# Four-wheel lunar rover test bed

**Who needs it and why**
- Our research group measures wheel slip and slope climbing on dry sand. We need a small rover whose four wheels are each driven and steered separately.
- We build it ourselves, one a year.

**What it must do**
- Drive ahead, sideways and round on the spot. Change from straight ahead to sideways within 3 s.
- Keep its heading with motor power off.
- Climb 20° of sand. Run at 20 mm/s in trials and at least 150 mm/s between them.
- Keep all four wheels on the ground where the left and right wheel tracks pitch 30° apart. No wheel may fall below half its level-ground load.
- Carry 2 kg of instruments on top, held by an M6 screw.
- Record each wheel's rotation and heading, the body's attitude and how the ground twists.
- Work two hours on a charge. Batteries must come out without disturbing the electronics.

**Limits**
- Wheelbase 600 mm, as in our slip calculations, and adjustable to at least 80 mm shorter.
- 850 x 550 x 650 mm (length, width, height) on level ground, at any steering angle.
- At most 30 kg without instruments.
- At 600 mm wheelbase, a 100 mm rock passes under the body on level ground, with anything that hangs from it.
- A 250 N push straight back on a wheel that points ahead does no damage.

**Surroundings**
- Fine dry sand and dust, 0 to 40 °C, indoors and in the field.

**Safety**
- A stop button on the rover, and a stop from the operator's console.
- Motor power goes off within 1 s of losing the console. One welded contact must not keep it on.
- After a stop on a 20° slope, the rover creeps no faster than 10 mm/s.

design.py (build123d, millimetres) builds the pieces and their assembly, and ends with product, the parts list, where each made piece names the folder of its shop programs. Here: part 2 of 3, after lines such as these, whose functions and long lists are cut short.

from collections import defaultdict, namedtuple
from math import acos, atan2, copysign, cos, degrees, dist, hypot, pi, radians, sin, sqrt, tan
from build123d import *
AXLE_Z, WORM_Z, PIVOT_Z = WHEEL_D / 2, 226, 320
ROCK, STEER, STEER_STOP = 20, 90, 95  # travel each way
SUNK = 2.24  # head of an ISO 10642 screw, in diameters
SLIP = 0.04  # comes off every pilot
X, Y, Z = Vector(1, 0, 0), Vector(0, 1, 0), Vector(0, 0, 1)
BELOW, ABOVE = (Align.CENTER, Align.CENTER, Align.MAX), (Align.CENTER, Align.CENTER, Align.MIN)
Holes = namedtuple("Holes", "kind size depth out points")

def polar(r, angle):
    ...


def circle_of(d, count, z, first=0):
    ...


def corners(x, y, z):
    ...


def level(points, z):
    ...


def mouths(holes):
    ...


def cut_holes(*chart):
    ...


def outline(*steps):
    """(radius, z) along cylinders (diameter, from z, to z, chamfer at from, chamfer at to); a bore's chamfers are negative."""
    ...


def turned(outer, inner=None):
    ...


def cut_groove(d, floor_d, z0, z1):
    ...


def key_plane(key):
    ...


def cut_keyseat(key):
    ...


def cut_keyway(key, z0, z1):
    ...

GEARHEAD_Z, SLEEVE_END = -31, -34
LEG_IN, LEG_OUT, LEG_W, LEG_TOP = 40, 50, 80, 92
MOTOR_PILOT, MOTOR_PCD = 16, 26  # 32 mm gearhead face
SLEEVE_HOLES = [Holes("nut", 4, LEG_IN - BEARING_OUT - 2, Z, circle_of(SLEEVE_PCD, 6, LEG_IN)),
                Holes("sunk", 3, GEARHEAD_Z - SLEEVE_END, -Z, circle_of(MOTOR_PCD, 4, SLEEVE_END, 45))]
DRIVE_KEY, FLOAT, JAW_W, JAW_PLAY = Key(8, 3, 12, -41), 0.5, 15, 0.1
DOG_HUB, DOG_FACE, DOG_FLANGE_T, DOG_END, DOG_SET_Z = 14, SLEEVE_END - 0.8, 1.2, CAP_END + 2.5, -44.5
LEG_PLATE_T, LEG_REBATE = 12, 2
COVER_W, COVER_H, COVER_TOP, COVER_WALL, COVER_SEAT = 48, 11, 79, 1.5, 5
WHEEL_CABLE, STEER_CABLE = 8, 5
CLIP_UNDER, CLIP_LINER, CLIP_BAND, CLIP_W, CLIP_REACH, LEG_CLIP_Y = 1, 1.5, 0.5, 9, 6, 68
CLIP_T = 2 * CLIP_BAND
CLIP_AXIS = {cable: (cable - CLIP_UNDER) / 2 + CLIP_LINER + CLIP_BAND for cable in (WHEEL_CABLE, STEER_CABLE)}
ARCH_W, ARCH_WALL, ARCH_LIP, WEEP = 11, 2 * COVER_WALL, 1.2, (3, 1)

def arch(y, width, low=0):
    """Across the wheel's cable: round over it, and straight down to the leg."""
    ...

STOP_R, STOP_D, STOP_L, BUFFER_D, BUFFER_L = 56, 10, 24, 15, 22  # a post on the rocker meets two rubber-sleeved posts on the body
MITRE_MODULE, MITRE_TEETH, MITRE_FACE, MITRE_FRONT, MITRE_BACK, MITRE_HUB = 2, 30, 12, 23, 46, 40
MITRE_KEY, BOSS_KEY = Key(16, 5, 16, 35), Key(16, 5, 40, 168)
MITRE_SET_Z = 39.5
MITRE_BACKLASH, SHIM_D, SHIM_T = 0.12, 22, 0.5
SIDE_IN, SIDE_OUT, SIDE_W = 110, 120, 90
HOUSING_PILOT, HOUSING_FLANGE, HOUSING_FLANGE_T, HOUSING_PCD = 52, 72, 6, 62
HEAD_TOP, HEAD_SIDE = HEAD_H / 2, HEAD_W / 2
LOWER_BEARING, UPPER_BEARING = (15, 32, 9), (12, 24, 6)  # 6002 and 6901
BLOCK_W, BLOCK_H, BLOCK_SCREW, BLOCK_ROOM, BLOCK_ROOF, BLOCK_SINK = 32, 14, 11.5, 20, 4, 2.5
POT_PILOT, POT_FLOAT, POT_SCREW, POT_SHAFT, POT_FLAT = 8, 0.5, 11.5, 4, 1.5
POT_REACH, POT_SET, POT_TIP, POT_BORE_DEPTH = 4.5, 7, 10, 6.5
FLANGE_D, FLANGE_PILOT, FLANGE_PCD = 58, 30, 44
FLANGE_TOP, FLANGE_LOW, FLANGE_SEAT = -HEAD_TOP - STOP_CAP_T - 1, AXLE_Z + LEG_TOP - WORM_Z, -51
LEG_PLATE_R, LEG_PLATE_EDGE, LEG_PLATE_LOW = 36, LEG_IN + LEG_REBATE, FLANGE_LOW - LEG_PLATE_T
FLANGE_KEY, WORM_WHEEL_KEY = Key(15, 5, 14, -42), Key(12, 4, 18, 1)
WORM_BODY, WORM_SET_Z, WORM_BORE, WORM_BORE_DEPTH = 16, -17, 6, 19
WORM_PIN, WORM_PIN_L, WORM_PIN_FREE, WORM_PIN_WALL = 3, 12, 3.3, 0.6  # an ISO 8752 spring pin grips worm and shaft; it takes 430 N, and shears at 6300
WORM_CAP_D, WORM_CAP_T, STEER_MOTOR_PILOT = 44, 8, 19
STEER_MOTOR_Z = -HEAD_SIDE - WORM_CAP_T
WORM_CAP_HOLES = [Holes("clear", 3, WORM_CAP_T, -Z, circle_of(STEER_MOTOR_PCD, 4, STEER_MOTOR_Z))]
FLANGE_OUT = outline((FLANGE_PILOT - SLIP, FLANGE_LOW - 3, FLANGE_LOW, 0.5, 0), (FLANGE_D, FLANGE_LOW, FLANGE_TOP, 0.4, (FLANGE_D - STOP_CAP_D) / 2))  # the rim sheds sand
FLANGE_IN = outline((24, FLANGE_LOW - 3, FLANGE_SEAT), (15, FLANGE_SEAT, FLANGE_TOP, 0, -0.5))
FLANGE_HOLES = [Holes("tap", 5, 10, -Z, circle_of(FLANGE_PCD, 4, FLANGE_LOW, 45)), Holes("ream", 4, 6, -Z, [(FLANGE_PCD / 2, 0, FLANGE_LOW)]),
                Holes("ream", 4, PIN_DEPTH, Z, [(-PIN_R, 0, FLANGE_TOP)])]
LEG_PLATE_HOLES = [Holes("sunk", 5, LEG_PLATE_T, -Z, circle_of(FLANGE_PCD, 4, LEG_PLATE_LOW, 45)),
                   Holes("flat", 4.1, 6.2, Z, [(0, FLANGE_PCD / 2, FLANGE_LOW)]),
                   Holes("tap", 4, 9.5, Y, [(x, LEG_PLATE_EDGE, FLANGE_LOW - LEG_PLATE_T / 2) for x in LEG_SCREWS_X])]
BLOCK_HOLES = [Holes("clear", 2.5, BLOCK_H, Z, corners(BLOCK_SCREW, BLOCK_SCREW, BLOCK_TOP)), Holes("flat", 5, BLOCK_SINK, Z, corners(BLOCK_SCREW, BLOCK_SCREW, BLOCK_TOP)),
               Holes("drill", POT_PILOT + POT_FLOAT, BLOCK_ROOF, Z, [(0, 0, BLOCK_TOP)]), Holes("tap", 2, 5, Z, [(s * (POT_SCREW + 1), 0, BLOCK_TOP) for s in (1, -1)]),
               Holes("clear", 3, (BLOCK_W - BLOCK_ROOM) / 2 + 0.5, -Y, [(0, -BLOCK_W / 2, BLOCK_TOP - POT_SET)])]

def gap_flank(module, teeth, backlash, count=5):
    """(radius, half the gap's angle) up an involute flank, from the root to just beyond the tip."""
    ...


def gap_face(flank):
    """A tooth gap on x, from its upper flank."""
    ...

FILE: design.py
def make_steering_flange():
    with BuildPart() as flange:
        turned(FLANGE_OUT, FLANGE_IN)
        cut_keyway(FLANGE_KEY, FLANGE_SEAT, FLANGE_TOP)
        cut_holes(*FLANGE_HOLES)
    return flange.part


def make_leg_plate():
    corner = (LEG_W / 2, LEG_PLATE_EDGE - 12)
    touch = polar(LEG_PLATE_R, degrees(atan2(corner[1], corner[0]) - acos(LEG_PLATE_R / hypot(*corner))))
    with BuildPart() as plate:
        with BuildSketch(Plane.XY.offset(LEG_PLATE_LOW)):
            with BuildLine():
                Polyline(touch, corner, (LEG_W / 2, LEG_PLATE_EDGE), (-LEG_W / 2, LEG_PLATE_EDGE), (-corner[0], corner[1]), (-touch[0], touch[1]))
                ThreePointArc((-touch[0], touch[1]), (0, -LEG_PLATE_R), touch)
            make_face()
            Circle(FLANGE_PILOT / 2, mode=Mode.SUBTRACT)
        extrude(amount=LEG_PLATE_T)
        cut_holes(*LEG_PLATE_HOLES)
    return plate.part


def make_sensor_block():
    with BuildPart() as block:
        with BuildSketch(Plane.XY.offset(HEAD_TOP)):
            RectangleRounded(BLOCK_W, BLOCK_W, 1.5)
        extrude(amount=BLOCK_H)
        with Locations((0, 0, HEAD_TOP - 1)):
            Cylinder((UPPER_BEARING[1] - 0.1) / 2, 1, align=ABOVE)
            Cylinder(BLOCK_ROOM / 2, BLOCK_H - BLOCK_ROOF + 1, align=ABOVE, mode=Mode.SUBTRACT)
        cut_holes(*BLOCK_HOLES)
    return block.part


# ---------------------------------------------------------------- body, in the rover's own x, y and z
FRAME_X, FRAME_Y, FLOOR_LOW, FLOOR_T = 180, 120, 240, 5
FLOOR_TOP = FLOOR_LOW + FLOOR_T
DECK_TOP, DECK_T, TOP_T, TOP_RIM = 403, 2, 6, 16
DECK_LOW = DECK_TOP - DECK_T
TOP_LOW = DECK_LOW - TOP_T
POST_W, POST_R, RAIL_W, RAIL_H = 12, 2, 10, 18
SKIN_T, SKIN_R, SKIN_LOW, SKIN_END = 1, 1.5, 258, 42
SLIT_W, SLIT_DEPTH = 4, 1.5  # the seam between each skin and the side plate
SLITS_X = [s * (SKIN_END - SLIT_W / 2) for s in (1, -1)]
SKIN_H = DECK_LOW - SKIN_LOW - 0.2
# Each skin is screwed on from outside, to two corner posts and the edges of the top frame, and draws off endways under the deck;
# at the two shorter wheelbases the steering motors block it, and it lifts off once the deck is away
SKIN_POST_Z, SKIN_EDGE_X = 25, 60  # the first is from either end of a post
MAGNET_Y, MAGNET_X = 110.5, (120, -136)  # unlike places fore and aft let the deck seat one way only
FINGER_NOTCH = (32, 8)  # under each side of the deck
POSTS = corners(FRAME_X - POST_W / 2, FRAME_Y - POST_W / 2, 0)
POST_L = TOP_LOW - FLOOR_TOP
POST_HOLES = [Holes("tap", 4, 9, Z, [(0, 0, POST_L)]), Holes("tap", 4, 9, -Z, [(0, 0, 0)]),
              Holes("tap", 3, 5, X, [(POST_W / 2, 0, z) for z in (SKIN_POST_Z, POST_L - SKIN_POST_Z)])]
SKIN_HOLES = [Holes("clear", 3, SKIN_T, X, [(FRAME_X + SKIN_T, s * (FRAME_Y - POST_W / 2), FLOOR_TOP + z) for s in (1, -1) for z in (SKIN_POST_Z, POST_L - SKIN_POST_Z)]),
              *[Holes("clear", 3, SKIN_T, s * Y, [(SKIN_EDGE_X, s * (FRAME_Y + SKIN_T), DECK_LOW - TOP_T / 2)]) for s in (1, -1)]]
SIDE_RAIL_L, END_RAIL_L = FRAME_X - POST_W - SIDE_W / 2 - 1, 2 * (FRAME_Y - POST_W) - 1
SIDE_RAILS = corners((FRAME_X - POST_W + SIDE_W / 2) / 2, FRAME_Y - RAIL_W / 2, FLOOR_TOP)
END_RAILS = [(s * (FRAME_X - RAIL_W / 2), 0, FLOOR_TOP) for s in (1, -1)]
SIDE_RAIL_HOLES = [Holes("tap", 3, 7, -Z, [(x, 0, 0) for x in (-48, 48)])]
END_RAIL_HOLES = [Holes("tap", 3, 7, -Z, [(x, 0, 0) for x in (-90, 0, 90)])]
SIDE_MID, SIDE_SCREWS_X = (SIDE_IN + SIDE_OUT) / 2, (-36, 36)
FOOT_DOWELS_X, HEAD_DOWELS_X, DOWEL_DEPTH = (-24, 24), (-27, 27), 7  # dowels in floor and top frame set the mesh and take its reaction
DOWEL_D, DOWEL_SLOT_L = 4, 5  # each pair's rear dowel stands in a reamed hole, and its front one in a slot that takes up the scatter of their distance
BUFFER_ANGLE = ROCK + degrees(2 * acos(sqrt(1 - ((STOP_D + BUFFER_D) / 4 / STOP_R) ** 2)))
# the side plate is drawn as the rocker is
SIDE_HOLES = [Holes("nut", 4, SIDE_OUT - SIDE_IN, -Z, circle_of(HOUSING_PCD, 4, SIDE_IN, 45)),
              Holes("clear", 5, SIDE_OUT - SIDE_IN, -Z, [(*polar(STOP_R, s * BUFFER_ANGLE - 90), SIDE_IN) for s in (1, -1)]),
              Holes("tap", 4, 9, -Y, [(x, FLOOR_TOP - PIVOT_Z, SIDE_MID) for x in SIDE_SCREWS_X]),
              Holes("tap", 4, 9, Y, [(x, TOP_LOW - PIVOT_Z, SIDE_MID) for x in SIDE_SCREWS_X]),
              Holes("ream", DOWEL_D, DOWEL_DEPTH, -Y, [(x, FLOOR_TOP - PIVOT_Z, SIDE_MID) for x in FOOT_DOWELS_X]),
              Holes("ream", DOWEL_D, DOWEL_DEPTH, Y, [(x, TOP_LOW - PIVOT_Z, SIDE_MID) for x in HEAD_DOWELS_X])]
SIDE_SCREWS = [(x, s * SIDE_MID) for s in (1, -1) for x in SIDE_SCREWS_X]
FOOT_DOWELS, FOOT_SLOTS, HEAD_DOWELS, HEAD_SLOTS = [[(x, s * SIDE_MID) for s in (1, -1)] for x in (*FOOT_DOWELS_X, *HEAD_DOWELS_X)]

CARRIER_PCD, CARRIER_PILOT, CARRIER_REGISTER, BUSH_FLANGE_T, BUSH_L = 54, 36, 2.5, 2, 22
CARRIER_TOP = PIVOT_Z - MITRE_BACK - 0.1 - BUSH_FLANGE_T
IDLER_SEAT = FLOOR_TOP + 4.5
CARRIER_OUT = outline((CARRIER_PILOT - SLIP, FLOOR_TOP - 2, FLOOR_TOP, 0.5, 0), (66, FLOOR_TOP, FLOOR_TOP + 8, 0.4, 0.5), (38, FLOOR_TOP + 8, CARRIER_TOP, 0, 1))
CARRIER_IN = outline((26, FLOOR_TOP - 2, IDLER_SEAT, -0.4, 0), (20, IDLER_SEAT, CARRIER_TOP, 0, -0.5))
CARRIER_HOLES = [Holes("nut", 4, 8, -Z, circle_of(CARRIER_PCD, 6, FLOOR_TOP, 30))]
TRAY_TOP, TRAY_T, TRAY_X, TRAY_Y, TRAY_WAIST, TRAY_END = 358, 3, 163, 100, 107, 58  # lifts out through the top frame
TRAY_LOW = TRAY_TOP - TRAY_T
STEADY, STEADY_BORE, STEADY_DEPTH, STEADY_LEAD = (48, 16, 13), 10.05, 9, 0.8  # keeps the idler's end and its potentiometer in line
STEADY_TOP = TRAY_TOP + STEADY[2]
STEADY_HOLES = [Holes("drill", POT_PILOT + POT_FLOAT, STEADY[2], -Z, [(0, 0, TRAY_TOP)]), Holes("clear", 3, STEADY[2], Z, [(s * 19.5, 0, STEADY_TOP) for s in (1, -1)]),
                BLOCK_HOLES[3]._replace(points=level(BLOCK_HOLES[3].points, STEADY_TOP)), Holes("clear", 3, STEADY[1] / 2 - 4, Y, [(0, STEADY[1] / 2, STEADY_TOP - POT_SET)])]
IDLER_TOP, IDLER_END = STEADY_TOP - POT_REACH, 10
IDLER_KEY = MITRE_KEY._replace(z=PIVOT_Z - MITRE_KEY.z)
IDLER_OUT = outline((24, IDLER_SEAT - 3.1, IDLER_SEAT - 0.1, 0.4, 0.3), (16 - SLIP, IDLER_SEAT - 0.1, PIVOT_Z - MITRE_FRONT - 1, 0, 0.5),
                    (14, PIVOT_Z - MITRE_FRONT - 1, TRAY_LOW - 1, 0, 0.5), (IDLER_END, TRAY_LOW - 1, IDLER_TOP, 0, 0.5))
IDLER_HOLES = [Holes("ream", POT_SHAFT, POT_BORE_DEPTH, Z, [(0, 0, IDLER_TOP)]), Holes("nut", 3, IDLER_END / 2, X, [(IDLER_END / 2, 0, STEADY_TOP - POT_SET)])]
TRAY_POSTS, TRAY_POST_D, TRAY_POST_L = corners(100, 92, 0), 10, TRAY_LOW - FLOOR_TOP
TRAY_POST_HOLES = [Holes("tap", 4, 11, Z, [(0, 0, TRAY_POST_L)]), Holes("tap", 4, 10, -Z, [(0, 0, 0)])]
BATTERY, BATTERY_X, TERMINAL_Y, TERMINAL_X = (65, 151, 94), 80, 62, 25  # the case of a 12 V 9 Ah block
NEST_T, NEST_RIM = 3, 7
LINER_W, LINER_SQUEEZED = 4, 3  # a foam liner in the nest takes cases that are 1 over or under size
STRAP_W, STRAP_T, STRAP_R, STRAP_FOOT, STRAP_GAP = 24, 1.5, 2, 22, 1.5  # stays 10 from the terminals
PAD_T, PAD_SQUEEZED = 6, 4
TERMINAL, FUSE_HOLDER = (6.3, 9, 6), (12, 34, 11)
STRAP_SIDE, STRAP_HIGH = BATTERY[1] / 2 + STRAP_GAP, BATTERY[2] + PAD_SQUEEZED - NEST_T
STRAP_SCREWS = [(0, s * (STRAP_SIDE + 14), 0) for s in (1, -1)]
WHEEL_GLANDS, STEER_GLANDS = corners(134, 92, FLOOR_TOP), corners(159, 92, FLOOR_TOP)
# Main switch and charge socket look outward from a box under the left sill. A duct leads from it to the pod of the stop button,
# whose head stands out past the front wall, where it is seen and struck from standing, clear of the rockers
BOX_PLAN, BOX_H, BOX_WALL, BOX_R = [(92, 104), (54, 104), (18, 68), (18, 44), (92, 44)], 32, 3, 5
BOX_Z, BOX_FACE = FLOOR_LOW - BOX_H / 2 - 1, BOX_PLAN[0][1]
POD_Y, POD_FROM, POD_FULL, POD_FACE, POD_W = -58, 118, 148, 176, 32
DUCT, DUCT_W, DUCT_H = [(78, 56), (112, POD_Y), (130, POD_Y)], 14, 11
BOX_EAR_D, BOX_EAR_T = 11, 5.5
BOX_EARS, BOX_EAR_WAYS = [(98, 76), (12, 60), (55, 38), *[(150, POD_Y + s * (POD_W + BOX_EAR_D + 1) / 2) for s in (1, -1)]], (180, 0, 90, 270, 90)
BOX_HOLES = [Holes("drill", 16.3, BOX_WALL, X, [(POD_FACE, POD_Y, BOX_Z)]), Holes("drill", 12.3, BOX_WALL, Y, [(71, BOX_FACE, BOX_Z)]),
             Holes("drill", 12.3, BOX_WALL, Vector(-1, 1).normalized(), [(*[(a + b) / 2 for a, b in zip(*BOX_PLAN[1:3])], BOX_Z)]),
             Holes("clear", 4, BOX_EAR_T, -Z, level(BOX_EARS, FLOOR_LOW - BOX_EAR_T))]
BOX_WIRES, BOX_WIRES_D = (30, 58, FLOOR_TOP), 14
# The rear stop button has a pod of the same shape at the end of a straight duct; its box is drawn as if at the front, and turned round
REAR_DUCT, REAR_EARS, REAR_EAR_WAYS = [(30, POD_Y), (130, POD_Y)], [*BOX_EARS[3:], (45, POD_Y + 13)], (270, 90, 270)
REAR_WIRES = (-REAR_DUCT[0][0], -POD_Y, FLOOR_TOP)
REAR_BOX_HOLES = [BOX_HOLES[0], Holes("clear", 4, BOX_EAR_T, -Z, level(REAR_EARS, FLOOR_LOW - BOX_EAR_T))]
FLOOR_HOLES = [Holes("clear", 4, FLOOR_T, -Z, level(POSTS + SIDE_SCREWS + TRAY_POSTS + CARRIER_HOLES[0].points, FLOOR_LOW)),
               Holes("clear", 3, FLOOR_T, -Z, [(x + p[0], y, FLOOR_LOW) for x, y, _ in SIDE_RAILS for p in SIDE_RAIL_HOLES[0].points]
                     + [(x, p[0], FLOOR_LOW) for x, _, _ in END_RAILS for p in END_RAIL_HOLES[0].points]),
               Holes("nut", 4, FLOOR_T, Z, [(s * BATTERY_X + x, y, FLOOR_TOP) for s in (1, -1) for x, y, _ in STRAP_SCREWS] + level(BOX_EARS + [(-x, -y) for x, y in REAR_EARS], FLOOR_TOP)),
               Holes("ream", DOWEL_D, FLOOR_T, Z, level(FOOT_DOWELS, FLOOR_TOP)), Holes("drill", BOX_WIRES_D, FLOOR_T, Z, [BOX_WIRES, REAR_WIRES]),
               Holes("nut", 16, FLOOR_T, Z, WHEEL_GLANDS), Holes("nut", 12, FLOOR_T, Z, STEER_GLANDS)]
BOARD_T, STANDOFF_H, COMPUTER_STANDOFF_H = 1.6, 6, 15.24
BOARD_Z, COMPUTER_Z = TRAY_TOP + STANDOFF_H, TRAY_TOP + COMPUTER_STANDOFF_H
DRIVE_BOARD, DRIVE_BOARD_X, DRIVE_BOARD_SCREWS = (76, 104), 124, corners(33, 46, 0)
POWER_BOARD, POWER_BOARD_AT, POWER_BOARD_SCREWS = (120, 72), (22, -60), corners(55, 31, 0)
COMPUTER, COMPUTER_AT, HEADER_H = (95.89, 90.17), (-34, 56), 9  # PC/104 outline, with the bus edge toward -x
COMPUTER_SCREWS = [(v - COMPUTER[0] / 2, COMPUTER[1] / 2 - u, 0) for u, v in ((5.08, 5.08), (85.09, 5.08), (8.89, 90.81), (82.55, 90.81))]  # PC/104 holes
CONVERTER, CONVERTER_AT, CONVERTER_SCREWS = (44, 50, 16), (52, 60), [(0, s * 30, 0) for s in (1, -1)]
GYRO, GYRO_AT, GYRO_SCREWS = (30, 28, 12), (-62, -60), [(0, s * 18.5, 0) for s in (1, -1)]
TRAY_SLOT, TRAY_SLOTS = (36, 16), [(56, -4), (-56, -12)]
TRAY_WINDOWS = [((DRIVE_BOARD_X - 18, 0), (26, 76)), ((18 - DRIVE_BOARD_X, 0), (26, 76)), (POWER_BOARD_AT, (96, 48)), (COMPUTER_AT, (70, 62))]
SOCKET_L, SOCKET_T = 17, 7.4
BATTERY_PIN, BATTERY_PIN_PITCH = 1.8, 5  # XT30
SOCKET_PEG, SOCKET_PEG_Y, SOCKET_PEGS = 3, 5.82, {"Socket 6 way": [0], "Socket 10 way": [-3.85, 3.85]}  # the Micro-Fit 3.0 headers that lie at an edge
# headers with their plugs in them: width, depth, height; each job has a kind of its own, so that no plug fits a wrong header
MICRO_FIT = {f"Socket {ways} way": (1.5 * ways + 3.65, SOCKET_T, SOCKET_L) for ways in (2, 4, 6, 10, 12)}
SOCKET_SIZE = {**MICRO_FIT, "Battery socket": (10.2, 5.2, 20), "Bus socket": (9.9, 5.75, 10), "Watchdog socket": (14.9, 5.75, 10), "Sensor socket": (7.9, 4.5, 8)}
# by their reference on the board: piece, x, y
DRIVE_SOCKETS = {"J1": ("Socket 4 way", -30, -15), "J2": ("Bus socket", -30, 0), "J3": ("Sensor socket", -30, 16),
                 "J4": ("Socket 6 way", -8, 41.5), "J5": ("Socket 10 way", 16, 41.5), "J6": ("Socket 6 way", -8, -41.5), "J7": ("Socket 10 way", 16, -41.5)}
POWER_SOCKETS = {"J1": ("Battery socket", 42, 29), "J2": ("Socket 12 way", 8, 29), "J4": ("Socket 4 way", -30, -29), "J5": ("Socket 4 way", 41, -29),
                 "J6": ("Socket 2 way", 30, 3), "J7": ("Watchdog socket", -30, 31)}


def shifted(points, at, z):
    return [(at[0] + p[0], at[1] + p[1], z) for p in points]


STANDOFFS = [*shifted(DRIVE_BOARD_SCREWS, (DRIVE_BOARD_X, 0), TRAY_TOP), *shifted(DRIVE_BOARD_SCREWS, (-DRIVE_BOARD_X, 0), TRAY_TOP),
             *shifted(POWER_BOARD_SCREWS, POWER_BOARD_AT, TRAY_TOP)]
COMPUTER_STANDOFFS = shifted(COMPUTER_SCREWS, COMPUTER_AT, TRAY_TOP)
UNIT_SCREWS = shifted(CONVERTER_SCREWS, CONVERTER_AT, TRAY_TOP) + shifted(GYRO_SCREWS, GYRO_AT, TRAY_TOP)
TRAY_HOLES = [Holes("clear", 4, TRAY_T, Z, level(TRAY_POSTS, TRAY_TOP)), Holes("drill", 12, TRAY_T, Z, [(0, 0, TRAY_TOP)]),
              Holes("nut", 3, TRAY_T, Z, STANDOFFS + COMPUTER_STANDOFFS + UNIT_SCREWS + level(STEADY_HOLES[1].points, TRAY_TOP))]
MAGNETS = [(x, s * MAGNET_Y, DECK_LOW) for x in MAGNET_X for s in (1, -1)]
TOP_HOLES = [Holes("sunk", 4, TOP_T, Z, level(POSTS + SIDE_SCREWS, DECK_LOW)), Holes("drill", 8.2, TOP_T, Z, MAGNETS),
             Holes("ream", DOWEL_D, TOP_T, Z, level(HEAD_DOWELS, DECK_LOW)),
             *[Holes("tap", 3, 5, s * Y, [(x, s * FRAME_Y, DECK_LOW - TOP_T / 2) for x in (SKIN_EDGE_X, -SKIN_EDGE_X)]) for s in (1, -1)]]

CAMERA_AT, CAMERA_Z, CAMERA_BODY = (5, 10), 18, 16
MOUNT_W, MOUNT_H, MOUNT_R = 26, 39, 11
MOUNT_HOLES = [Holes("ream", CAMERA_BODY, MOUNT_W, X, [(MOUNT_W / 2, 0, CAMERA_Z)]), Holes("nut", 4, MOUNT_H - CAMERA_Z, Z, [(0, 0, MOUNT_H)]),
               Holes("nut", 4, MOUNT_W / 2, -Y, [(0, -MOUNT_W / 2, CAMERA_Z)]), Holes("tap", 3, 5, -Z, [(s * 8, s * 8, 0) for s in (1, -1)])]
CAMERA_BACK, CAMERA_PLUG_L, CAMERA_FRONT, LENS_D = -27, 7, 48, 26
CAMERA_LEAD = (CAMERA_BACK + CAMERA_PLUG_L / 2, 0)  # it hangs from the camera's plug, behind the mount
ANTENNA_AT, ANTENNA_H, ANTENNA_FOOT, ANTENNA_FOOT_H, ANTENNA_LEAD = (20, 78), 154, 30, 30, (0, -11)
GROMMET_D, RUBBER_GRIP = 10, 0.4  # the plugs pass the holes, and split grommets close round the leads
PAYLOAD_AT, CLINCH_HOLE = (-6, -56), 8.7  # an M6 nut for an instrument
CLINCH_SHANK, CLINCH_THREAD, CLINCH_L = 0.9, 7, 13  # its end is closed against sand and rain
DECK_HOLES = [Holes("clear", 3, DECK_T, -Z, shifted(MOUNT_HOLES[3].points, CAMERA_AT, DECK_LOW) + [(*ANTENNA_AT, DECK_LOW)]),
              Holes("drill", GROMMET_D, DECK_T, -Z, shifted([ANTENNA_LEAD], ANTENNA_AT, DECK_LOW) + shifted([CAMERA_LEAD], CAMERA_AT, DECK_LOW)),
              Holes("drill", CLINCH_HOLE, DECK_T, -Z, [(*PAYLOAD_AT, DECK_LOW)])]


def make_floor():
    with BuildPart() as floor:
        with BuildSketch(Plane.XY.offset(FLOOR_LOW)):
            RectangleRounded(2 * FRAME_X, 2 * FRAME_Y, POST_R)
            with Locations(*FOOT_SLOTS):
                SlotOverall(DOWEL_SLOT_L, DOWEL_D, mode=Mode.SUBTRACT)
        extrude(amount=FLOOR_T)
        cut_holes(*FLOOR_HOLES, Holes("flat", CARRIER_PILOT, CARRIER_REGISTER, Z, [(0, 0, FLOOR_TOP)]))
    return floor.part


def stop_pod(wall=0):
    """A round-bottomed trough along x that rises to the duct behind the button; with a wall, the room inside it."""
    full = FLOOR_LOW - BOX_Z + POD_W / 2
    with BuildPart() as pod:
        for x, width, depth in ((POD_FROM + 1.5 * wall, DUCT_W + 2, DUCT_H - 1), (POD_FULL + wall / 2, POD_W, full), (POD_FACE - wall, POD_W, full)):
            with BuildSketch(Plane.YZ.offset(x)):
                with Locations((POD_Y, FLOOR_LOW)):
                    SlotOverall(2 * (depth - wall), width - 2 * wall, rotation=90)
                    Rectangle(POD_W, full, align=(Align.CENTER, Align.MAX), mode=Mode.INTERSECT)
        loft(ruled=True)
    return pod.part


def box_duct(wall=0, way=DUCT):
    with BuildSketch(Plane.XY.offset(FLOOR_LOW)) as duct:
        for start, end in zip(way, way[1:]):
            SlotCenterPoint((Vector(start) + Vector(end)) / 2, end, DUCT_W - 2 * wall)
    return duct.sketch


def make_switch_box():
    pod, pod_room = stop_pod(), stop_pod(BOX_WALL)
    with BuildPart() as box:
        with BuildSketch(Plane.XY.offset(FLOOR_LOW)) as plan:
            Polygon(*BOX_PLAN, align=None)
            fillet(plan.vertices(), BOX_R)
        extrude(amount=-BOX_H)
        chamfer(box.faces().sort_by(Axis.Z)[0].edges(), 1)
        extrude(box_duct(), -DUCT_H)
        add(pod)
        with BuildSketch(Plane.XY.offset(FLOOR_LOW)):
            for ear, turn in zip(BOX_EARS, BOX_EAR_WAYS):
                with Locations(Pos(*ear) * Rot(0, 0, turn)):
                    Circle(BOX_EAR_D / 2)
                    Rectangle(BOX_EAR_D, BOX_EAR_D, align=(Align.MIN, Align.CENTER))
        extrude(amount=-BOX_EAR_T)
        with BuildSketch(Plane.XY.offset(FLOOR_LOW)):
            offset(plan.sketch, -BOX_WALL)
        extrude(amount=BOX_WALL - BOX_H, mode=Mode.SUBTRACT)
        extrude(box_duct(BOX_WALL), BOX_WALL - DUCT_H, mode=Mode.SUBTRACT)
        add(pod_room, mode=Mode.SUBTRACT)
        cut_holes(*BOX_HOLES)
    return box.part


def make_rear_stop_box():
    pod, pod_room = stop_pod(), stop_pod(BOX_WALL)
    with BuildPart() as box:
        extrude(box_duct(0, REAR_DUCT), -DUCT_H)
        add(pod)
        with BuildSketch(Plane.XY.offset(FLOOR_LOW)):
            for ear, turn in zip(REAR_EARS, REAR_EAR_WAYS):
                with Locations(Pos(*ear) * Rot(0, 0, turn)):
                    Circle(BOX_EAR_D / 2)
                    Rectangle(BOX_EAR_D, BOX_EAR_D, align=(Align.MIN, Align.CENTER))
        extrude(amount=-BOX_EAR_T)
        extrude(box_duct(BOX_WALL, REAR_DUCT), BOX_WALL - DUCT_H, mode=Mode.SUBTRACT)
        add(pod_room, mode=Mode.SUBTRACT)
        cut_holes(*REAR_BOX_HOLES)
    return box.part


def make_side_plate():
    with BuildPart() as plate:
        with BuildSketch(Plane.XY.offset(SIDE_IN)):
            with Locations((0, (FLOOR_TOP + TOP_LOW) / 2 - PIVOT_Z)):
                Rectangle(SIDE_W, POST_L)
            Circle(HOUSING_PILOT / 2, mode=Mode.SUBTRACT)
        extrude(amount=SIDE_OUT - SIDE_IN)
        with Locations(*[(x, 0, SIDE_OUT) for x in SLITS_X]):
            Box(SLIT_W, 2 * POST_L, SLIT_DEPTH, align=BELOW, mode=Mode.SUBTRACT)
        cut_holes(*SIDE_HOLES)
    return plate.part


def make_corner_post():
    with BuildPart() as post:
        with BuildSketch():
            RectangleRounded(POST_W, POST_W, POST_R)
        extrude(amount=POST_L)
        cut_holes(*POST_HOLES)
    return post.part


def make_side_rail():
    with BuildPart() as rail:
        Box(SIDE_RAIL_L, RAIL_W, RAIL_H, align=ABOVE)
        cut_holes(*SIDE_RAIL_HOLES)
    return rail.part


def make_end_rail():
    with BuildPart() as rail:
        Box(END_RAIL_L, RAIL_W, RAIL_H, align=ABOVE)
        cut_holes(*END_RAIL_HOLES)
    return rail.part


def make_top_frame():
    with BuildPart() as frame:
        with BuildSketch(Plane.XY.offset(TOP_LOW)):
            RectangleRounded(2 * FRAME_X, 2 * FRAME_Y, POST_R)
            RectangleRounded(2 * (FRAME_X - TOP_RIM), 2 * (FRAME_Y - TOP_RIM), 8, mode=Mode.SUBTRACT)
            with Locations(*HEAD_SLOTS):
                SlotOverall(DOWEL_SLOT_L, DOWEL_D, mode=Mode.SUBTRACT)
        extrude(amount=TOP_T)
        with BuildSketch(Plane.XY.offset(TOP_LOW)):
            with Locations((0, FRAME_Y), (0, -FRAME_Y)):
                RectangleRounded(FINGER_NOTCH[0], 2 * FINGER_NOTCH[1], 6)
        extrude(amount=TOP_T, mode=Mode.SUBTRACT)
        cut_holes(*TOP_HOLES)
    return frame.part


def make_skin():
    with BuildPart() as skin:
        with BuildSketch(Plane.XY.offset(SKIN_LOW)):
            RectangleRounded(2 * (FRAME_X + SKIN_T), 2 * (FRAME_Y + SKIN_T), SKIN_R + SKIN_T)
            RectangleRounded(2 * FRAME_X, 2 * FRAME_Y, SKIN_R, mode=Mode.SUBTRACT)
            with Locations((SKIN_END, 0)):
                Rectangle(FRAME_X, 3 * FRAME_Y, align=(Align.MIN, Align.CENTER), mode=Mode.INTERSECT)
        extrude(amount=SKIN_H)
        cut_holes(*SKIN_HOLES)
    return skin.part


def make_deck():
    with BuildPart() as deck:
        with BuildSketch(Plane.XY.offset(DECK_LOW)):
            RectangleRounded(2 * (FRAME_X + SKIN_T), 2 * (FRAME_Y + SKIN_T), SKIN_R + SKIN_T)
        extrude(amount=DECK_T)
        cut_holes(*DECK_HOLES)
    return deck.part


def make_differential_carrier():
    with BuildPart() as carrier:
        turned(CARRIER_OUT, CARRIER_IN)
        cut_holes(*CARRIER_HOLES)
    return carrier.part


def make_idler_shaft():
    with BuildPart() as shaft:
        turned(IDLER_OUT)
        cut_keyseat(IDLER_KEY)
        cut_holes(*IDLER_HOLES)
    return shaft.part

def make_idler_steady():
    with BuildPart() as steady:
        with BuildSketch(Plane.XY.offset(TRAY_TOP)):
            RectangleRounded(*STEADY[:2], 3)
        extrude(amount=STEADY[2])
        cut_holes(Holes("flat", STEADY_BORE, STEADY_DEPTH, -Z, [(0, 0, TRAY_TOP)]), *STEADY_HOLES)
        chamfer(steady.faces().sort_by(Axis.Z)[0].inner_wires().sort_by(SortBy.LENGTH)[-1].edges(), STEADY_LEAD)
    return steady.part


def make_tray():
    with BuildPart() as tray:
        with BuildSketch(Plane.XY.offset(TRAY_LOW)) as sketch:
            Rectangle(2 * TRAY_X, 2 * TRAY_END)
            Rectangle(2 * TRAY_WAIST, 2 * TRAY_Y)
            fillet(sketch.vertices(), 4)
            with Locations(*TRAY_SLOTS):
                SlotOverall(*TRAY_SLOT, mode=Mode.SUBTRACT)
            for at, size in TRAY_WINDOWS:
                with Locations(at):
                    RectangleRounded(*size, 8, mode=Mode.SUBTRACT)
        extrude(amount=TRAY_T)
        cut_holes(*TRAY_HOLES)
    return tray.part


def make_tray_post():
    with BuildPart() as post:
        Cylinder(TRAY_POST_D / 2, TRAY_POST_L, align=ABOVE)
        cut_holes(*TRAY_POST_HOLES)
    return post.part


def round_battery(by):
    with BuildSketch(mode=Mode.PRIVATE) as shape:
        RectangleRounded(BATTERY[0] + 2 * by, BATTERY[1] + 2 * by, 3 + by)
    return shape.sketch


def make_battery_liner():
    with BuildPart() as liner:
        with BuildSketch():
            add(round_battery(LINER_SQUEEZED))
            add(round_battery(LINER_SQUEEZED - LINER_W), mode=Mode.SUBTRACT)
        extrude(amount=NEST_T)
    return liner.part


def make_battery_nest():
    with BuildPart() as nest:
        with BuildSketch():
            add(round_battery(NEST_RIM))
            RectangleRounded(STRAP_W, 2 * (STRAP_SIDE + STRAP_FOOT), 3)
            add(round_battery(LINER_SQUEEZED), mode=Mode.SUBTRACT)
        extrude(amount=NEST_T)
        cut_holes(Holes("clear", 4, NEST_T, -Z, STRAP_SCREWS))
    return nest.part


def make_battery_strap():
    inner = [(STRAP_SIDE + STRAP_FOOT, 0), (STRAP_SIDE, 0), (STRAP_SIDE, STRAP_HIGH), (0, STRAP_HIGH)]
    outer = [(0, STRAP_HIGH + STRAP_T), (STRAP_SIDE + STRAP_T, STRAP_HIGH + STRAP_T), (STRAP_SIDE + STRAP_T, STRAP_T), (STRAP_SIDE + STRAP_FOOT, STRAP_T)]
    with BuildPart() as strap:
        with BuildSketch(Plane.YZ) as section:
            Polygon(*(inner + outer)[::-1], align=None)
            for corner, radius in ((inner[1], STRAP_R + STRAP_T), (inner[2], STRAP_R), (outer[1], STRAP_R + STRAP_T), (outer[2], STRAP_R)):
                fillet(section.vertices().sort_by_distance(corner)[0], radius)
            mirror(about=Plane.YZ)
        extrude(amount=STRAP_W / 2, both=True)
        cut_holes(Holes("clear", 4, STRAP_T, -Z, STRAP_SCREWS))
    return strap.part


def make_battery_pad():
    with BuildPart() as pad:
        Box(STRAP_W, 100, PAD_T, align=BELOW)
    return pad.part


def make_camera_mount():
    with BuildPart() as mount:
        Box(MOUNT_W, MOUNT_W, MOUNT_H, align=ABOVE)
        fillet(mount.edges().filter_by(Axis.X).group_by(Axis.Z)[-1], MOUNT_R)
        cut_holes(*MOUNT_HOLES)
    return mount.part


def bare_board(size, screws, pegs=(), peg_d=SOCKET_PEG):
    with BuildPart() as board:
        with BuildSketch():
            Rectangle(*size)
            with Locations(*screws):
                Circle(1.6, mode=Mode.SUBTRACT)
            for peg in pegs:
                with Locations(peg):
                    Circle(peg_d / 2, mode=Mode.SUBTRACT)
        extrude(amount=BOARD_T)
    return board.part


def make_drive_board():
    pegs = [(x + side, y + copysign(SOCKET_PEG_Y, y)) for piece, x, y in DRIVE_SOCKETS.values() for side in SOCKET_PEGS.get(piece, ())]
    return bare_board(DRIVE_BOARD, DRIVE_BOARD_SCREWS, pegs)


def make_power_board():
    _, x, y = POWER_SOCKETS["J1"]
    return bare_board(POWER_BOARD, POWER_BOARD_SCREWS, [(x + s * BATTERY_PIN_PITCH / 2, y) for s in (1, -1)], BATTERY_PIN)


# ---------------------------------------------------------------- bought parts
# Screws in the wheels, legs, heads and pivots are set with medium thread locker; the worm pairs, mitre gears and idler bush are greased.
HEX_KEY = {"ISO4762": {2: 1.5, 2.5: 2, 3: 2.5, 4: 3, 5: 4, 6: 5}, "ISO7380": {3: 2, 4: 2.5, 5: 3, 6: 4}, "ISO10642": {3: 2, 4: 2.5, 5: 3}, "ISO4026": {3: 1.5, 5: 2.5}}
CAP_HEAD, BUTTON_HEAD = {2: 3.8, 2.5: 4.5, 3: 5.5, 4: 7, 5: 8.5, 6: 10}, {3: 5.7, 4: 7.6, 5: 9.5, 6: 10.5}
STANDARD = {"Cap": "ISO4762", "Button": "ISO7380", "Countersunk": "ISO10642", "Set": "ISO4026"}


def hexagon(across_flats, z):
    with BuildSketch(Plane.XY.offset(z)) as shape:
        RegularPolygon(across_flats / 2, 6, major_radius=False)
    return shape.sketch


def make_screw(name):
    kind, _, size = name.split()
    d, length = map(float, size[1:].split("x"))
    shank = [(0, -length), (0.4 * d, -length), (d / 2, 0.1 * d - length)]
    top = {"Cap": d, "Button": 0.55 * d}.get(kind, 0)
    with BuildPart() as screw:
        with BuildSketch(Plane.XZ):
            with BuildLine():
                if kind == "Cap":
                    Polyline(*shank, (d / 2, 0), (CAP_HEAD[d] / 2, 0), (CAP_HEAD[d] / 2, 0.9 * d), (CAP_HEAD[d] / 2 - 0.1 * d, d), (0, d), close=True)
                elif kind == "Button":
                    rim, crown = (BUTTON_HEAD[d] / 2, 0.08 * d), (0.4 * d, top)
                    Polyline(crown, (0, top), *shank, (d / 2, 0), (rim[0], 0), rim)
                    RadiusArc(crown, rim, 1.1 * d)
                elif kind == "Countersunk":
                    Polyline(*shank, (d / 2, (1 - SUNK) * d / 2), (SUNK * d / 2, 0), (0, 0), close=True)
                else:
                    Polyline(*shank, (d / 2, 0), (0, 0), close=True)
            make_face()
        revolve(axis=Axis.Z)
        extrude(hexagon(HEX_KEY[STANDARD[kind]][d], top), -0.45 * d, mode=Mode.SUBTRACT)
    return screw.part


def make_nut(d, across_flats, height, collar=0):
    with BuildPart() as nut:
        extrude(hexagon(across_flats, 0), height)
        if collar:
            Cylinder(0.46 * across_flats, height + collar, align=ABOVE)
        Hole(d / 2)
    return nut.part


def make_shaft_nut():
    with BuildPart() as nut:
        turned(outline((18, 0, 5.2, 2.25, 0.3)), outline((10, 0, 5.2)))
        with PolarLocations(9, 4):
            Box(3, 3, 5.2, align=ABOVE, mode=Mode.SUBTRACT)
    return nut.part


def make_ring(bore, d, height):
    with BuildPart() as ring:
        turned(outline((d, 0, height)), outline((bore, 0, height)) if bore else None)
    return ring.part


def make_dowel(d, length):
    with BuildPart() as dowel:
        turned(outline((d, 0, length, 0.4, 0.4)))
    return dowel.part


def make_spring_pin():
    """At its free size, which the hole closes."""
    with BuildPart() as pin:
        turned(outline((WORM_PIN_FREE, 0, WORM_PIN_L, 0.4, 0.4)), outline((WORM_PIN_FREE - 2 * WORM_PIN_WALL, 0, WORM_PIN_L)))
        Box(WORM_PIN_FREE, 1.2, WORM_PIN_L, align=(Align.MIN, Align.CENTER, Align.MIN), mode=Mode.SUBTRACT)
    return pin.part


def make_key(key):
    with BuildPart() as feather:
        with BuildSketch():
            SlotOverall(key.length, key.width)
        extrude(amount=key.width)
    return feather.part


def make_inner_ring(bore, d, width):
    with BuildPart() as ring:
        turned(outline((bore + 0.32 * (d - bore), 0, width)), outline((bore, 0, width, -0.3, -0.3)))
    return ring.part


def make_outer_ring(bore, d, width):
    """With the balls and both seals, which lie 0.3 below the faces."""
    race, seal = bore + 0.7 * (d - bore), bore + 0.32 * (d - bore) + 0.06
    with BuildPart() as ring:
        turned(outline((d, 0, width, 0.3, 0.3)), outline((race, 0, 0.3), (seal, 0.3, width - 0.3), (race, width - 0.3, width)))
    return ring.part


def make_circlip(bore, d, thickness, lug_r):
    with BuildPart() as clip:
        with BuildSketch():
            Circle(d / 2)
            Circle(bore / 2, mode=Mode.SUBTRACT)
            with Locations(*[polar(lug_r, s * degrees(3.8 / lug_r)) for s in (1, -1)]):
                Circle(2.2)
            Rectangle(d, 3, align=(Align.MIN, Align.CENTER), mode=Mode.SUBTRACT)
        extrude(amount=thickness)
    return clip.part


def make_mitre_gear():
    """Its pitch cone has its apex at the origin; the teeth are those of a spur gear on the back cone."""
    pitch, slant = MITRE_MODULE * MITRE_TEETH / 2, sqrt(0.5)
    cone = pitch / slant
    toe = 1 - MITRE_FACE / cone
    tip, root = [(pitch + h * slant, pitch - h * slant) for h in (MITRE_MODULE, -1.25 * MITRE_MODULE)]
    gap = gap_face([(r * cos(radians(a)) - cone, r * sin(radians(a))) for r, a in gap_flank(MITRE_MODULE, MITRE_TEETH / slant, MITRE_BACKLASH / 2)])
    with BuildPart() as cutter:
        loft([Plane(origin=(k * pitch, 0, k * pitch), x_dir=(1, 0, -1), z_dir=(1, 0, 1)) * gap.face().transform_geometry(Matrix([[k, 0, 0, 0], [0, k, 0, 0], [0, 0, k, 0]]))
              for k in (toe - 0.05, 1.05)], ruled=True)
    back = (root[0] - 1.5, root[1] + 1.5)
    with BuildPart() as gear:
        turned([(toe * (tip[0] + tip[1]) - MITRE_FRONT, MITRE_FRONT), (toe * tip[0], toe * tip[1]), tip, back, (MITRE_HUB / 2, back[1]), (MITRE_HUB / 2, MITRE_BACK)],
               outline((16, MITRE_FRONT, MITRE_BACK, -0.5, -0.5)))
        with PolarLocations(0, MITRE_TEETH):
            add(cutter.part, mode=Mode.SUBTRACT)
        cut_keyway(MITRE_KEY, MITRE_FRONT, MITRE_BACK)
        cut_holes(Holes("nut", 5, MITRE_HUB / 2, -X, [(-MITRE_HUB / 2, 0, MITRE_SET_Z)]))
    return gear.part


def make_bush():
    with BuildPart() as bush:
        turned(outline((20.04, -BUSH_L, 0, 0.5, 0), (27, 0, BUSH_FLANGE_T)), outline((16, -BUSH_L, BUSH_FLANGE_T, -0.3, -0.3)))
    return bush.part


MOTOR_PLUG = 15  # each encoder's keyed plug reaches so far from its axis


def make_wheel_motor():
    z = GEARHEAD_Z
    with BuildPart() as motor:
        turned(outline((MOTOR_PILOT - SLIP, z - 2, z, 0.3, 0), (32, z, z + 36, 0.3, 0.3), (30, z + 36, z + 37), (32, z + 37, z + 79, 0.3, 0.8), (22, z + 79, z + 85, 0, 0.8)))
        with Locations((0, 0, z + 80)):
            Box(12, MOTOR_PLUG, 9, align=(Align.CENTER, Align.MIN, Align.MIN))
        cut_holes(Holes("flat", 8.1, 14, -Z, [(0, 0, z - 2)]), Holes("flat", 3, 6, -Z, level(SLEEVE_HOLES[1].points, z)))
    return motor.part


def make_wheel_motor_shaft():
    with BuildPart() as shaft:
        turned(outline((DRIVE_KEY.shaft - SLIP / 2, DOG_END, GEARHEAD_Z + 11.9, 0.5, 0)))
        with BuildSketch(key_plane(DRIVE_KEY)):
            SlotOverall(DRIVE_KEY.length, DRIVE_KEY.width - SLIP / 2)
        extrude(amount=DRIVE_KEY.width)
    return shaft.part


STEER_GEARHEAD_L, STEER_MOTOR_L, STEER_ENCODER_L, STEER_FLANGE_T = 25, 30, 9, 3
STEER_GEARHEAD_END = STEER_MOTOR_Z - STEER_GEARHEAD_L
STEER_MOTOR_END = STEER_GEARHEAD_END - STEER_MOTOR_L


def make_steering_gearhead():
    z = STEER_MOTOR_Z
    with BuildPart() as gearhead:
        turned(outline((30, STEER_GEARHEAD_END, z - STEER_FLANGE_T, 0.5, 0)))
    return gearhead.part


def make_steering_motor_flange():
    z = STEER_MOTOR_Z
    with BuildPart() as flange:
        turned(outline((WORM_CAP_D, z - STEER_FLANGE_T, z, 0.5, 0.3), (STEER_MOTOR_PILOT - SLIP, z, z + 1.5, 0, 0.3)), outline((WORM_BORE + 0.1, z - STEER_FLANGE_T, z + 1.5)))
        cut_holes(Holes("clear", 3, STEER_FLANGE_T, Z, WORM_CAP_HOLES[0].points))
    return flange.part


def make_steering_motor():
    z = STEER_GEARHEAD_END
    with BuildPart() as motor:
        turned(outline((24, STEER_MOTOR_END, z - 13, 0.5, 0), (22.5, z - 13, z - 12), (24, z - 12, z - 5), (30, z - 5, z, 1, 0.3)))
    return motor.part


def make_steering_encoder():
    with BuildPart() as encoder:
        turned(outline((22, STEER_MOTOR_END - STEER_ENCODER_L, STEER_MOTOR_END, 1.5, 0)))
        cut_groove(16, 7, STEER_MOTOR_END - STEER_ENCODER_L, STEER_MOTOR_END - STEER_ENCODER_L + 1)
        with Locations((0, 0, STEER_MOTOR_END - STEER_ENCODER_L / 2)):
            Box(MOTOR_PLUG, 10, 6, align=(Align.MAX, Align.CENTER, Align.CENTER))
    return encoder.part


def make_steering_motor_shaft():
    with BuildPart() as shaft:
        turned(outline((WORM_BORE - SLIP / 2, STEER_MOTOR_Z - STEER_FLANGE_T + 0.1, WORM_SET_Z + 2.5, 0, 0.4)))
        with Locations((WORM_BORE / 2, 0, WORM_SET_Z)):
            Box(1, WORM_BORE, 12, mode=Mode.SUBTRACT)
    return shaft.part


POT_D, POT_H, POT_EAR_T = 18, 12, 2


def make_potentiometer():
    with BuildPart() as pot:
        turned(outline((POT_PILOT, -2, 0, 0.3, 0), (POT_D, 0, POT_H, 0, 1.5)))
        with BuildSketch():
            SlotCenterToCenter(2 * (POT_SCREW + 1), 6)
        extrude(amount=POT_EAR_T)
        cut_holes(Holes("flat", 4.1, 10, -Z, [(0, 0, -2)]), Holes("clear", 2, POT_EAR_T, -Z, level(BLOCK_HOLES[3].points, 0)))
    return pot.part


def make_potentiometer_shaft():
    with BuildPart() as shaft:
        turned(outline((POT_SHAFT - SLIP / 2, -POT_TIP, 7.9, 0.3, 0)))
        with Locations((POT_FLAT + 1, 0, -POT_REACH)):
            Box(2, POT_SHAFT, POT_TIP, align=BELOW, mode=Mode.SUBTRACT)
    return shaft.part


def make_potentiometer_plug():
    with BuildPart() as plug:
        with Locations((0, 0, POT_H)):
            Box(11, 7, 5, align=ABOVE)
        chamfer(plug.edges().group_by(Axis.Z)[-1], 1.2)
    return plug.part


def make_buffer():
    with BuildPart() as buffer:
        turned(outline((BUFFER_D, 0, BUFFER_L)), outline((STOP_D - RUBBER_GRIP, 0, BUFFER_L)))
    return buffer.part


def make_grommet(hole, panel, bore):
    with BuildPart() as grommet:
        turned(outline((hole + RUBBER_GRIP, -panel, 0, 0.3, 0), (hole + 4, 0, 1, 0, 0.3)), outline((bore, -panel, 1, 0, -0.4)))
    return grommet.part


def make_clinch_nut():
    with BuildPart() as nut:
        turned(outline((CLINCH_HOLE, -CLINCH_SHANK, 0), (11, 0, 5), (8, 5, CLINCH_L, 0, 1)))
        cut_holes(Holes("tap", 6, CLINCH_SHANK + CLINCH_THREAD, -Z, [(0, 0, -CLINCH_SHANK)]))
    return nut.part


def make_tray_grommet():
    with BuildPart() as grommet:
        for grown, height in ((RUBBER_GRIP, -TRAY_T - 1), (4, 1)):
            with BuildSketch():
                SlotOverall(*[size + grown for size in TRAY_SLOT])
                SlotOverall(*[size - 3 for size in TRAY_SLOT], mode=Mode.SUBTRACT)
            extrude(amount=height)
    return grommet.part


def make_cover_grommet():
    with BuildPart() as grommet:
        for y, grown, thickness in ((COVER_TOP + ARCH_LIP, 2 * ARCH_LIP, ARCH_LIP), (COVER_TOP, RUBBER_GRIP, ARCH_WALL), (COVER_TOP - ARCH_WALL, 2 * ARCH_LIP, ARCH_LIP)):
            extrude(arch(y, ARCH_W + grown, -RUBBER_GRIP / 2), thickness)
        cut_holes(Holes("drill", WHEEL_CABLE - RUBBER_GRIP, ARCH_WALL + 2 * ARCH_LIP, Y, [(0, COVER_TOP + ARCH_LIP, CLIP_AXIS[WHEEL_CABLE])]))
    return grommet.part


def make_clip(cable):
    """Round a cable that runs along y; both ends of the band lie toward x, under the screw."""
    axis, screw = CLIP_AXIS[cable], cable / 2 + CLIP_REACH
    with BuildPart() as clip:
        with BuildSketch(Plane.XZ):
            Rectangle(screw + CLIP_W / 2, CLIP_T, align=Align.MIN)
            with Locations((0, axis)):
                Circle(axis)
                Circle(axis - CLIP_BAND, mode=Mode.SUBTRACT)
        extrude(amount=CLIP_W / 2, both=True)
        cut_holes(Holes("clear", 4, CLIP_T, Z, [(screw, 0, CLIP_T)]))
    return clip.part


def make_clip_liner(cable):
    """It stands out past the band's edges, so that the jacket meets no steel."""
    with BuildPart() as liner:
        with BuildSketch(Plane.XZ):
            with Locations((0, CLIP_AXIS[cable])):
                Circle(CLIP_AXIS[cable] - CLIP_BAND)
                Circle((cable - CLIP_UNDER) / 2, mode=Mode.SUBTRACT)
        extrude(amount=CLIP_W / 2 + 1, both=True)
    return liner.part


def make_gland(thread, across_flats, height, cable):
    with BuildPart() as gland:
        turned(outline((thread, -8, 5.5, 0.6, 0), (1.11 * across_flats, 5.5, height, 0, 2.4)))
        extrude(hexagon(across_flats, 0), 3.5)
        Hole(cable / 2 + 0.1)
    return gland.part


# the three in the switch box look along z from the outside of its wall
STOP_DEPTH, SWITCH_BODY, CHARGE_DEPTH = 22.5, (30, 18, 22), 18


def make_stop_button():
    with BuildPart() as button:
        turned(outline((15.4, -STOP_DEPTH, -9, 0.5, 0), (16, -9, 0), (22, 0, 5, 0, 1), (14, 5, 11), (30, 11, 21, 1, 4)))
    return button.part


def make_main_switch():
    with BuildPart() as switch:
        turned(outline((12, -BOX_WALL, 7), (5, 7, 19, 0, 1.5)))
        with Locations((0, 0, -BOX_WALL)):
            Box(*SWITCH_BODY, align=BELOW)
        with Locations(*[(s * 8, 0, -BOX_WALL - SWITCH_BODY[2]) for s in (1, -1)]):
            Box(0.8, 6.3, 5, align=BELOW)
    return switch.part


def make_charge_socket():
    """With its sand cap on."""
    with BuildPart() as socket:
        turned(outline((10, -CHARGE_DEPTH, -9, 0.5, 0), (12, -9, 0), (15, 0, 2), (13.5, 2, 7, 0, 1.2)))
    return socket.part


def make_battery_fuse():
    """Pushed onto the battery's plus tab, which stands at the origin."""
    with BuildPart() as holder:
        with Locations((0, TERMINAL[1] - FUSE_HOLDER[1] / 2, 0)):
            Box(*FUSE_HOLDER, align=ABOVE)
        chamfer(holder.edges().group_by(Axis.Z)[-1], 1)
        Box(TERMINAL[0] - SLIP, *TERMINAL[1:], align=ABOVE, mode=Mode.SUBTRACT)
    return holder.part


def make_battery():
    with BuildPart() as battery:
        with BuildSketch():
            RectangleRounded(*BATTERY[:2], 3)
        extrude(amount=BATTERY[2])
        with Locations(*[(s * TERMINAL_X, TERMINAL_Y, BATTERY[2]) for s in (1, -1)]):
            Box(*TERMINAL, align=ABOVE)
    return battery.part


def make_standoff(height):
    with BuildPart() as standoff:
        extrude(hexagon(5.5, 0), height)
        Cylinder(1.5, 4, align=BELOW)
        cut_holes(Holes("flat", 3, 5, Z, [(0, 0, height)]))
    return standoff.part


def make_computer():
    with BuildPart() as computer:
        add(bare_board(COMPUTER, COMPUTER_SCREWS))
        with Locations((0, 4, BOARD_T)):
            Box(44, 44, 5, align=ABOVE)
            with GridLocations(6, 0, 8, 1):
                Box(2, 44, 16, align=ABOVE)
        with Locations((0, -38, BOARD_T)):
            Box(64, 9, HEADER_H, align=ABOVE)
        with Locations((38, 4, BOARD_T)):
            Box(12, 44, HEADER_H, align=ABOVE)
        for x, y, length in ((-36.5, 0, 81), (-41.5, -6, 51)):  # the bus sockets and their stack-through pins
            with Locations((x, y, 0)):
                Box(5, length, BOARD_T + 11, align=ABOVE)
                Box(3, length - 2, 10, align=BELOW)
    return computer.part


def make_boxed_unit(size, screws):
    with BuildPart() as unit:
        Box(*size, align=ABOVE)
        Box(size[0], 2 * screws[0][1] + 9, 2, align=ABOVE)
        cut_holes(Holes("clear", 3, 2, -Z, screws))
    return unit.part


CAMERA_END, CAMERA_THREAD, CAMERA_RELIEF, STUD_D, STUD_L = CAMERA_BACK + CAMERA_PLUG_L, 12, 13, 7, 7
PLUG_SCREW = Holes("flat", 3, 6, -Y, [(0, -9, CAMERA_LEAD[0])])


def make_camera():
    with BuildPart() as camera:
        turned(outline((CAMERA_BODY - 0.1, CAMERA_END, 25, 0.5, 0), (33, 25, CAMERA_FRONT, 2.5, 2)))
        cut_holes(Holes("flat", LENS_D, 1.5, Z, [(0, 0, CAMERA_FRONT)]), Holes("flat", CAMERA_THREAD, 7, -Z, [(0, 0, CAMERA_END)]))
    return camera.part


def make_camera_back():
    """The lead's angled plug, screwed in once the barrel is through its mount; the lead leaves toward x."""
    with BuildPart() as plug:
        turned(outline((19, CAMERA_BACK, CAMERA_END, 1.5, 1), (CAMERA_THREAD, CAMERA_END, CAMERA_END + 6, 0, 0.5)))
        with Locations(Plane(origin=(0, 0, CAMERA_LEAD[0]), z_dir=X)):
            Cylinder(2.4, CAMERA_RELIEF, align=ABOVE)
        with Locations(*mouths(PLUG_SCREW)):
            Cylinder(3, 1, align=ABOVE, mode=Mode.SUBTRACT)
        cut_holes(Holes("flat", STUD_D, 1, -Z, [(0, 0, CAMERA_BACK)]), PLUG_SCREW)
    return plug.part


def make_socket(piece):
    """A header with its keyed plug in it; the origin is the middle of its pins, and a lying one opens toward y."""
    width, depth, height = SOCKET_SIZE[piece]
    with BuildPart() as socket:
        if piece in SOCKET_PEGS:
            with Locations((0, height / 2, 0)):
                Box(width, height, depth, align=ABOVE)
            with Locations((0, height / 2 + 3, depth)):
                Box(3, height - 6, 1.6, align=ABOVE)
        else:
            Box(width, depth, height, align=ABOVE)
            if piece in MICRO_FIT:
                with Locations((0, depth / 2 + 0.8, 6)):
                    Box(3, 1.6, height - 6, align=ABOVE)
    return socket.part


def make_thumb_screw():
    length = MOUNT_H + 6 - CAMERA_Z - (CAMERA_BODY - 0.1) / 2
    with BuildPart() as screw:
        turned(outline((4, -length, -4, 0.4, 0), (8, -4, 0), (19, 0, 4, 0.6, 0.6)))
    return screw.part


def make_antenna():
    with BuildPart() as antenna:
        for z, radius, edge in ((0, ANTENNA_FOOT, 4), (3, ANTENNA_FOOT, 4), (ANTENNA_FOOT_H, 9, 3.5)):
            with BuildSketch(Plane.XY.offset(z)) as section:
                RegularPolygon(radius, 3, rotation=50)
                fillet(section.vertices(), edge)
        loft(ruled=True)
        turned([(4.2, ANTENNA_FOOT_H - 1), (3.6, ANTENNA_FOOT_H + 14), (3, ANTENNA_H - 1.5), (1.8, ANTENNA_H)])
        cut_holes(Holes("flat", 3, 8, -Z, [(0, 0, 0)]))
    return antenna.part


# ---------------------------------------------------------------- where each copy sits, and the order of assembly
AT, BODIES, JOINS = defaultdict(list), defaultdict(list, body=[]), []
JOINTS, COUPLES, DRIVES, STOPS, TYRES, CABLES = [], [], [], [], [], []
HERE, AFT = Location(), Rot(0, 0, 180)
FRONT_BOARD, REAR_BOARD = [Pos(sx * DRIVE_BOARD_X, 0, BOARD_Z) * Rot(0, 0, 90 - 90 * sx) for sx in (1, -1)]
MAIN_BOARD = Pos(*POWER_BOARD_AT, BOARD_Z)


def vector(frame, way):
    return [round(v, 5) for v in Plane(frame).from_local_coords(way) - frame.position]


def point(frame, at):
    return [round(v, 3) for v in Plane(frame).from_local_coords(at)]


def copy_of(piece, body, place):
    AT[piece].append(place)
    BODIES[body].append(f"{piece}-{len(AT[piece])}")
    return BODIES[body][-1]


class Bench:
    """A list of assembly steps; ways and places are given in a frame."""

    def __init__(self, name=None):
        self.name, self.steps = name, []

    def step(self, names, frame, way, travel, **more):
        self.steps.append({"put": names, **({"from": vector(frame, way), "travel": travel} if way else {}), **more})
        return names[0] if len(names) == 1 else names

    def put(self, piece, body, frame, way=None, travel=40, at=HERE, **more):
        return self.step([copy_of(piece, body, frame * p) for p in (at if isinstance(at, list) else [at])], frame, way, travel, **more)

    def unit(self, parts, frame, way, travel, at=HERE):
        return self.step([copy_of(piece, body, frame * at) for piece, body in parts], frame, way, travel)

    def bearing(self, number, inner, outer, frame, z, way, travel):
        return self.unit([(f"Bearing {number} inner ring", inner), (f"Bearing {number} outer ring", outer)], frame, way, travel, Pos(0, 0, z))

    def screws(self, piece, body, frame, holes, lift=0):
        return self.put(piece, body, frame, holes.out, float(piece.split("x")[-1]) + 3, [p * Pos(0, 0, lift) for p in mouths(holes)])

    def key(self, key, body, frame):
        return self.put(f"Key {key.width}x{key.length}", body, frame, X, 10, key_plane(key).location)

    def group(self, other, frame, way, travel):
        self.steps.append({"group": other.name, "steps": other.steps})
        self.step(["@" + other.name], frame, way, travel)


def join(how, first, *others):
    JOINS.extend([first, other, how] for other in others)


def hinge(name, on, moves, at, axis, **more):
    JOINTS.append({"name": name, "type": "hinge", "on": on, "moves": moves, "at": list(at), "axis": list(axis), **more})


def fit_mitre_gear(bench, body, frame):
    gear = bench.put("Mitre gear", body, frame, -Z, 90)
    bench.put("Set screw M5x10", body, frame, -X, 16, Plane(origin=(-18 + SLIP / 4, 0, MITRE_SET_Z), z_dir=-X).location)
    return gear


def fit_potentiometer(bench, fixed, turning, frame, z, turn):
    case, shaft, plug = copy_of("Potentiometer", fixed, frame * Pos(0, 0, z)), copy_of("Potentiometer shaft", turning, frame * Pos(0, 0, z) * Rot(0, 0, turn)), \
        copy_of("Potentiometer plug", fixed, frame * Pos(0, 0, z))
    bench.step([case, shaft, plug], frame, Z, 20)
    bench.put("Set screw M3x3", turning, frame * Rot(0, 0, turn), X, 20, Plane(origin=(POT_FLAT + 3, 0, z - POT_SET), z_dir=X).location)
    bench.screws("Cap screw M2x6", fixed, frame, Holes("tap", 2, 0, Z, level(BLOCK_HOLES[3].points, z)), POT_EAR_T)


def fit_clip(bench, body, frame, cable, screw):
    bench.unit([(f"Cable clip {cable}", body), (f"Clip liner {cable}", body)], frame, Z, 15)
    bench.screws(screw, body, frame, Holes("clear", 4, CLIP_T, Z, [(cable / 2 + CLIP_REACH, 0, CLIP_T)]))
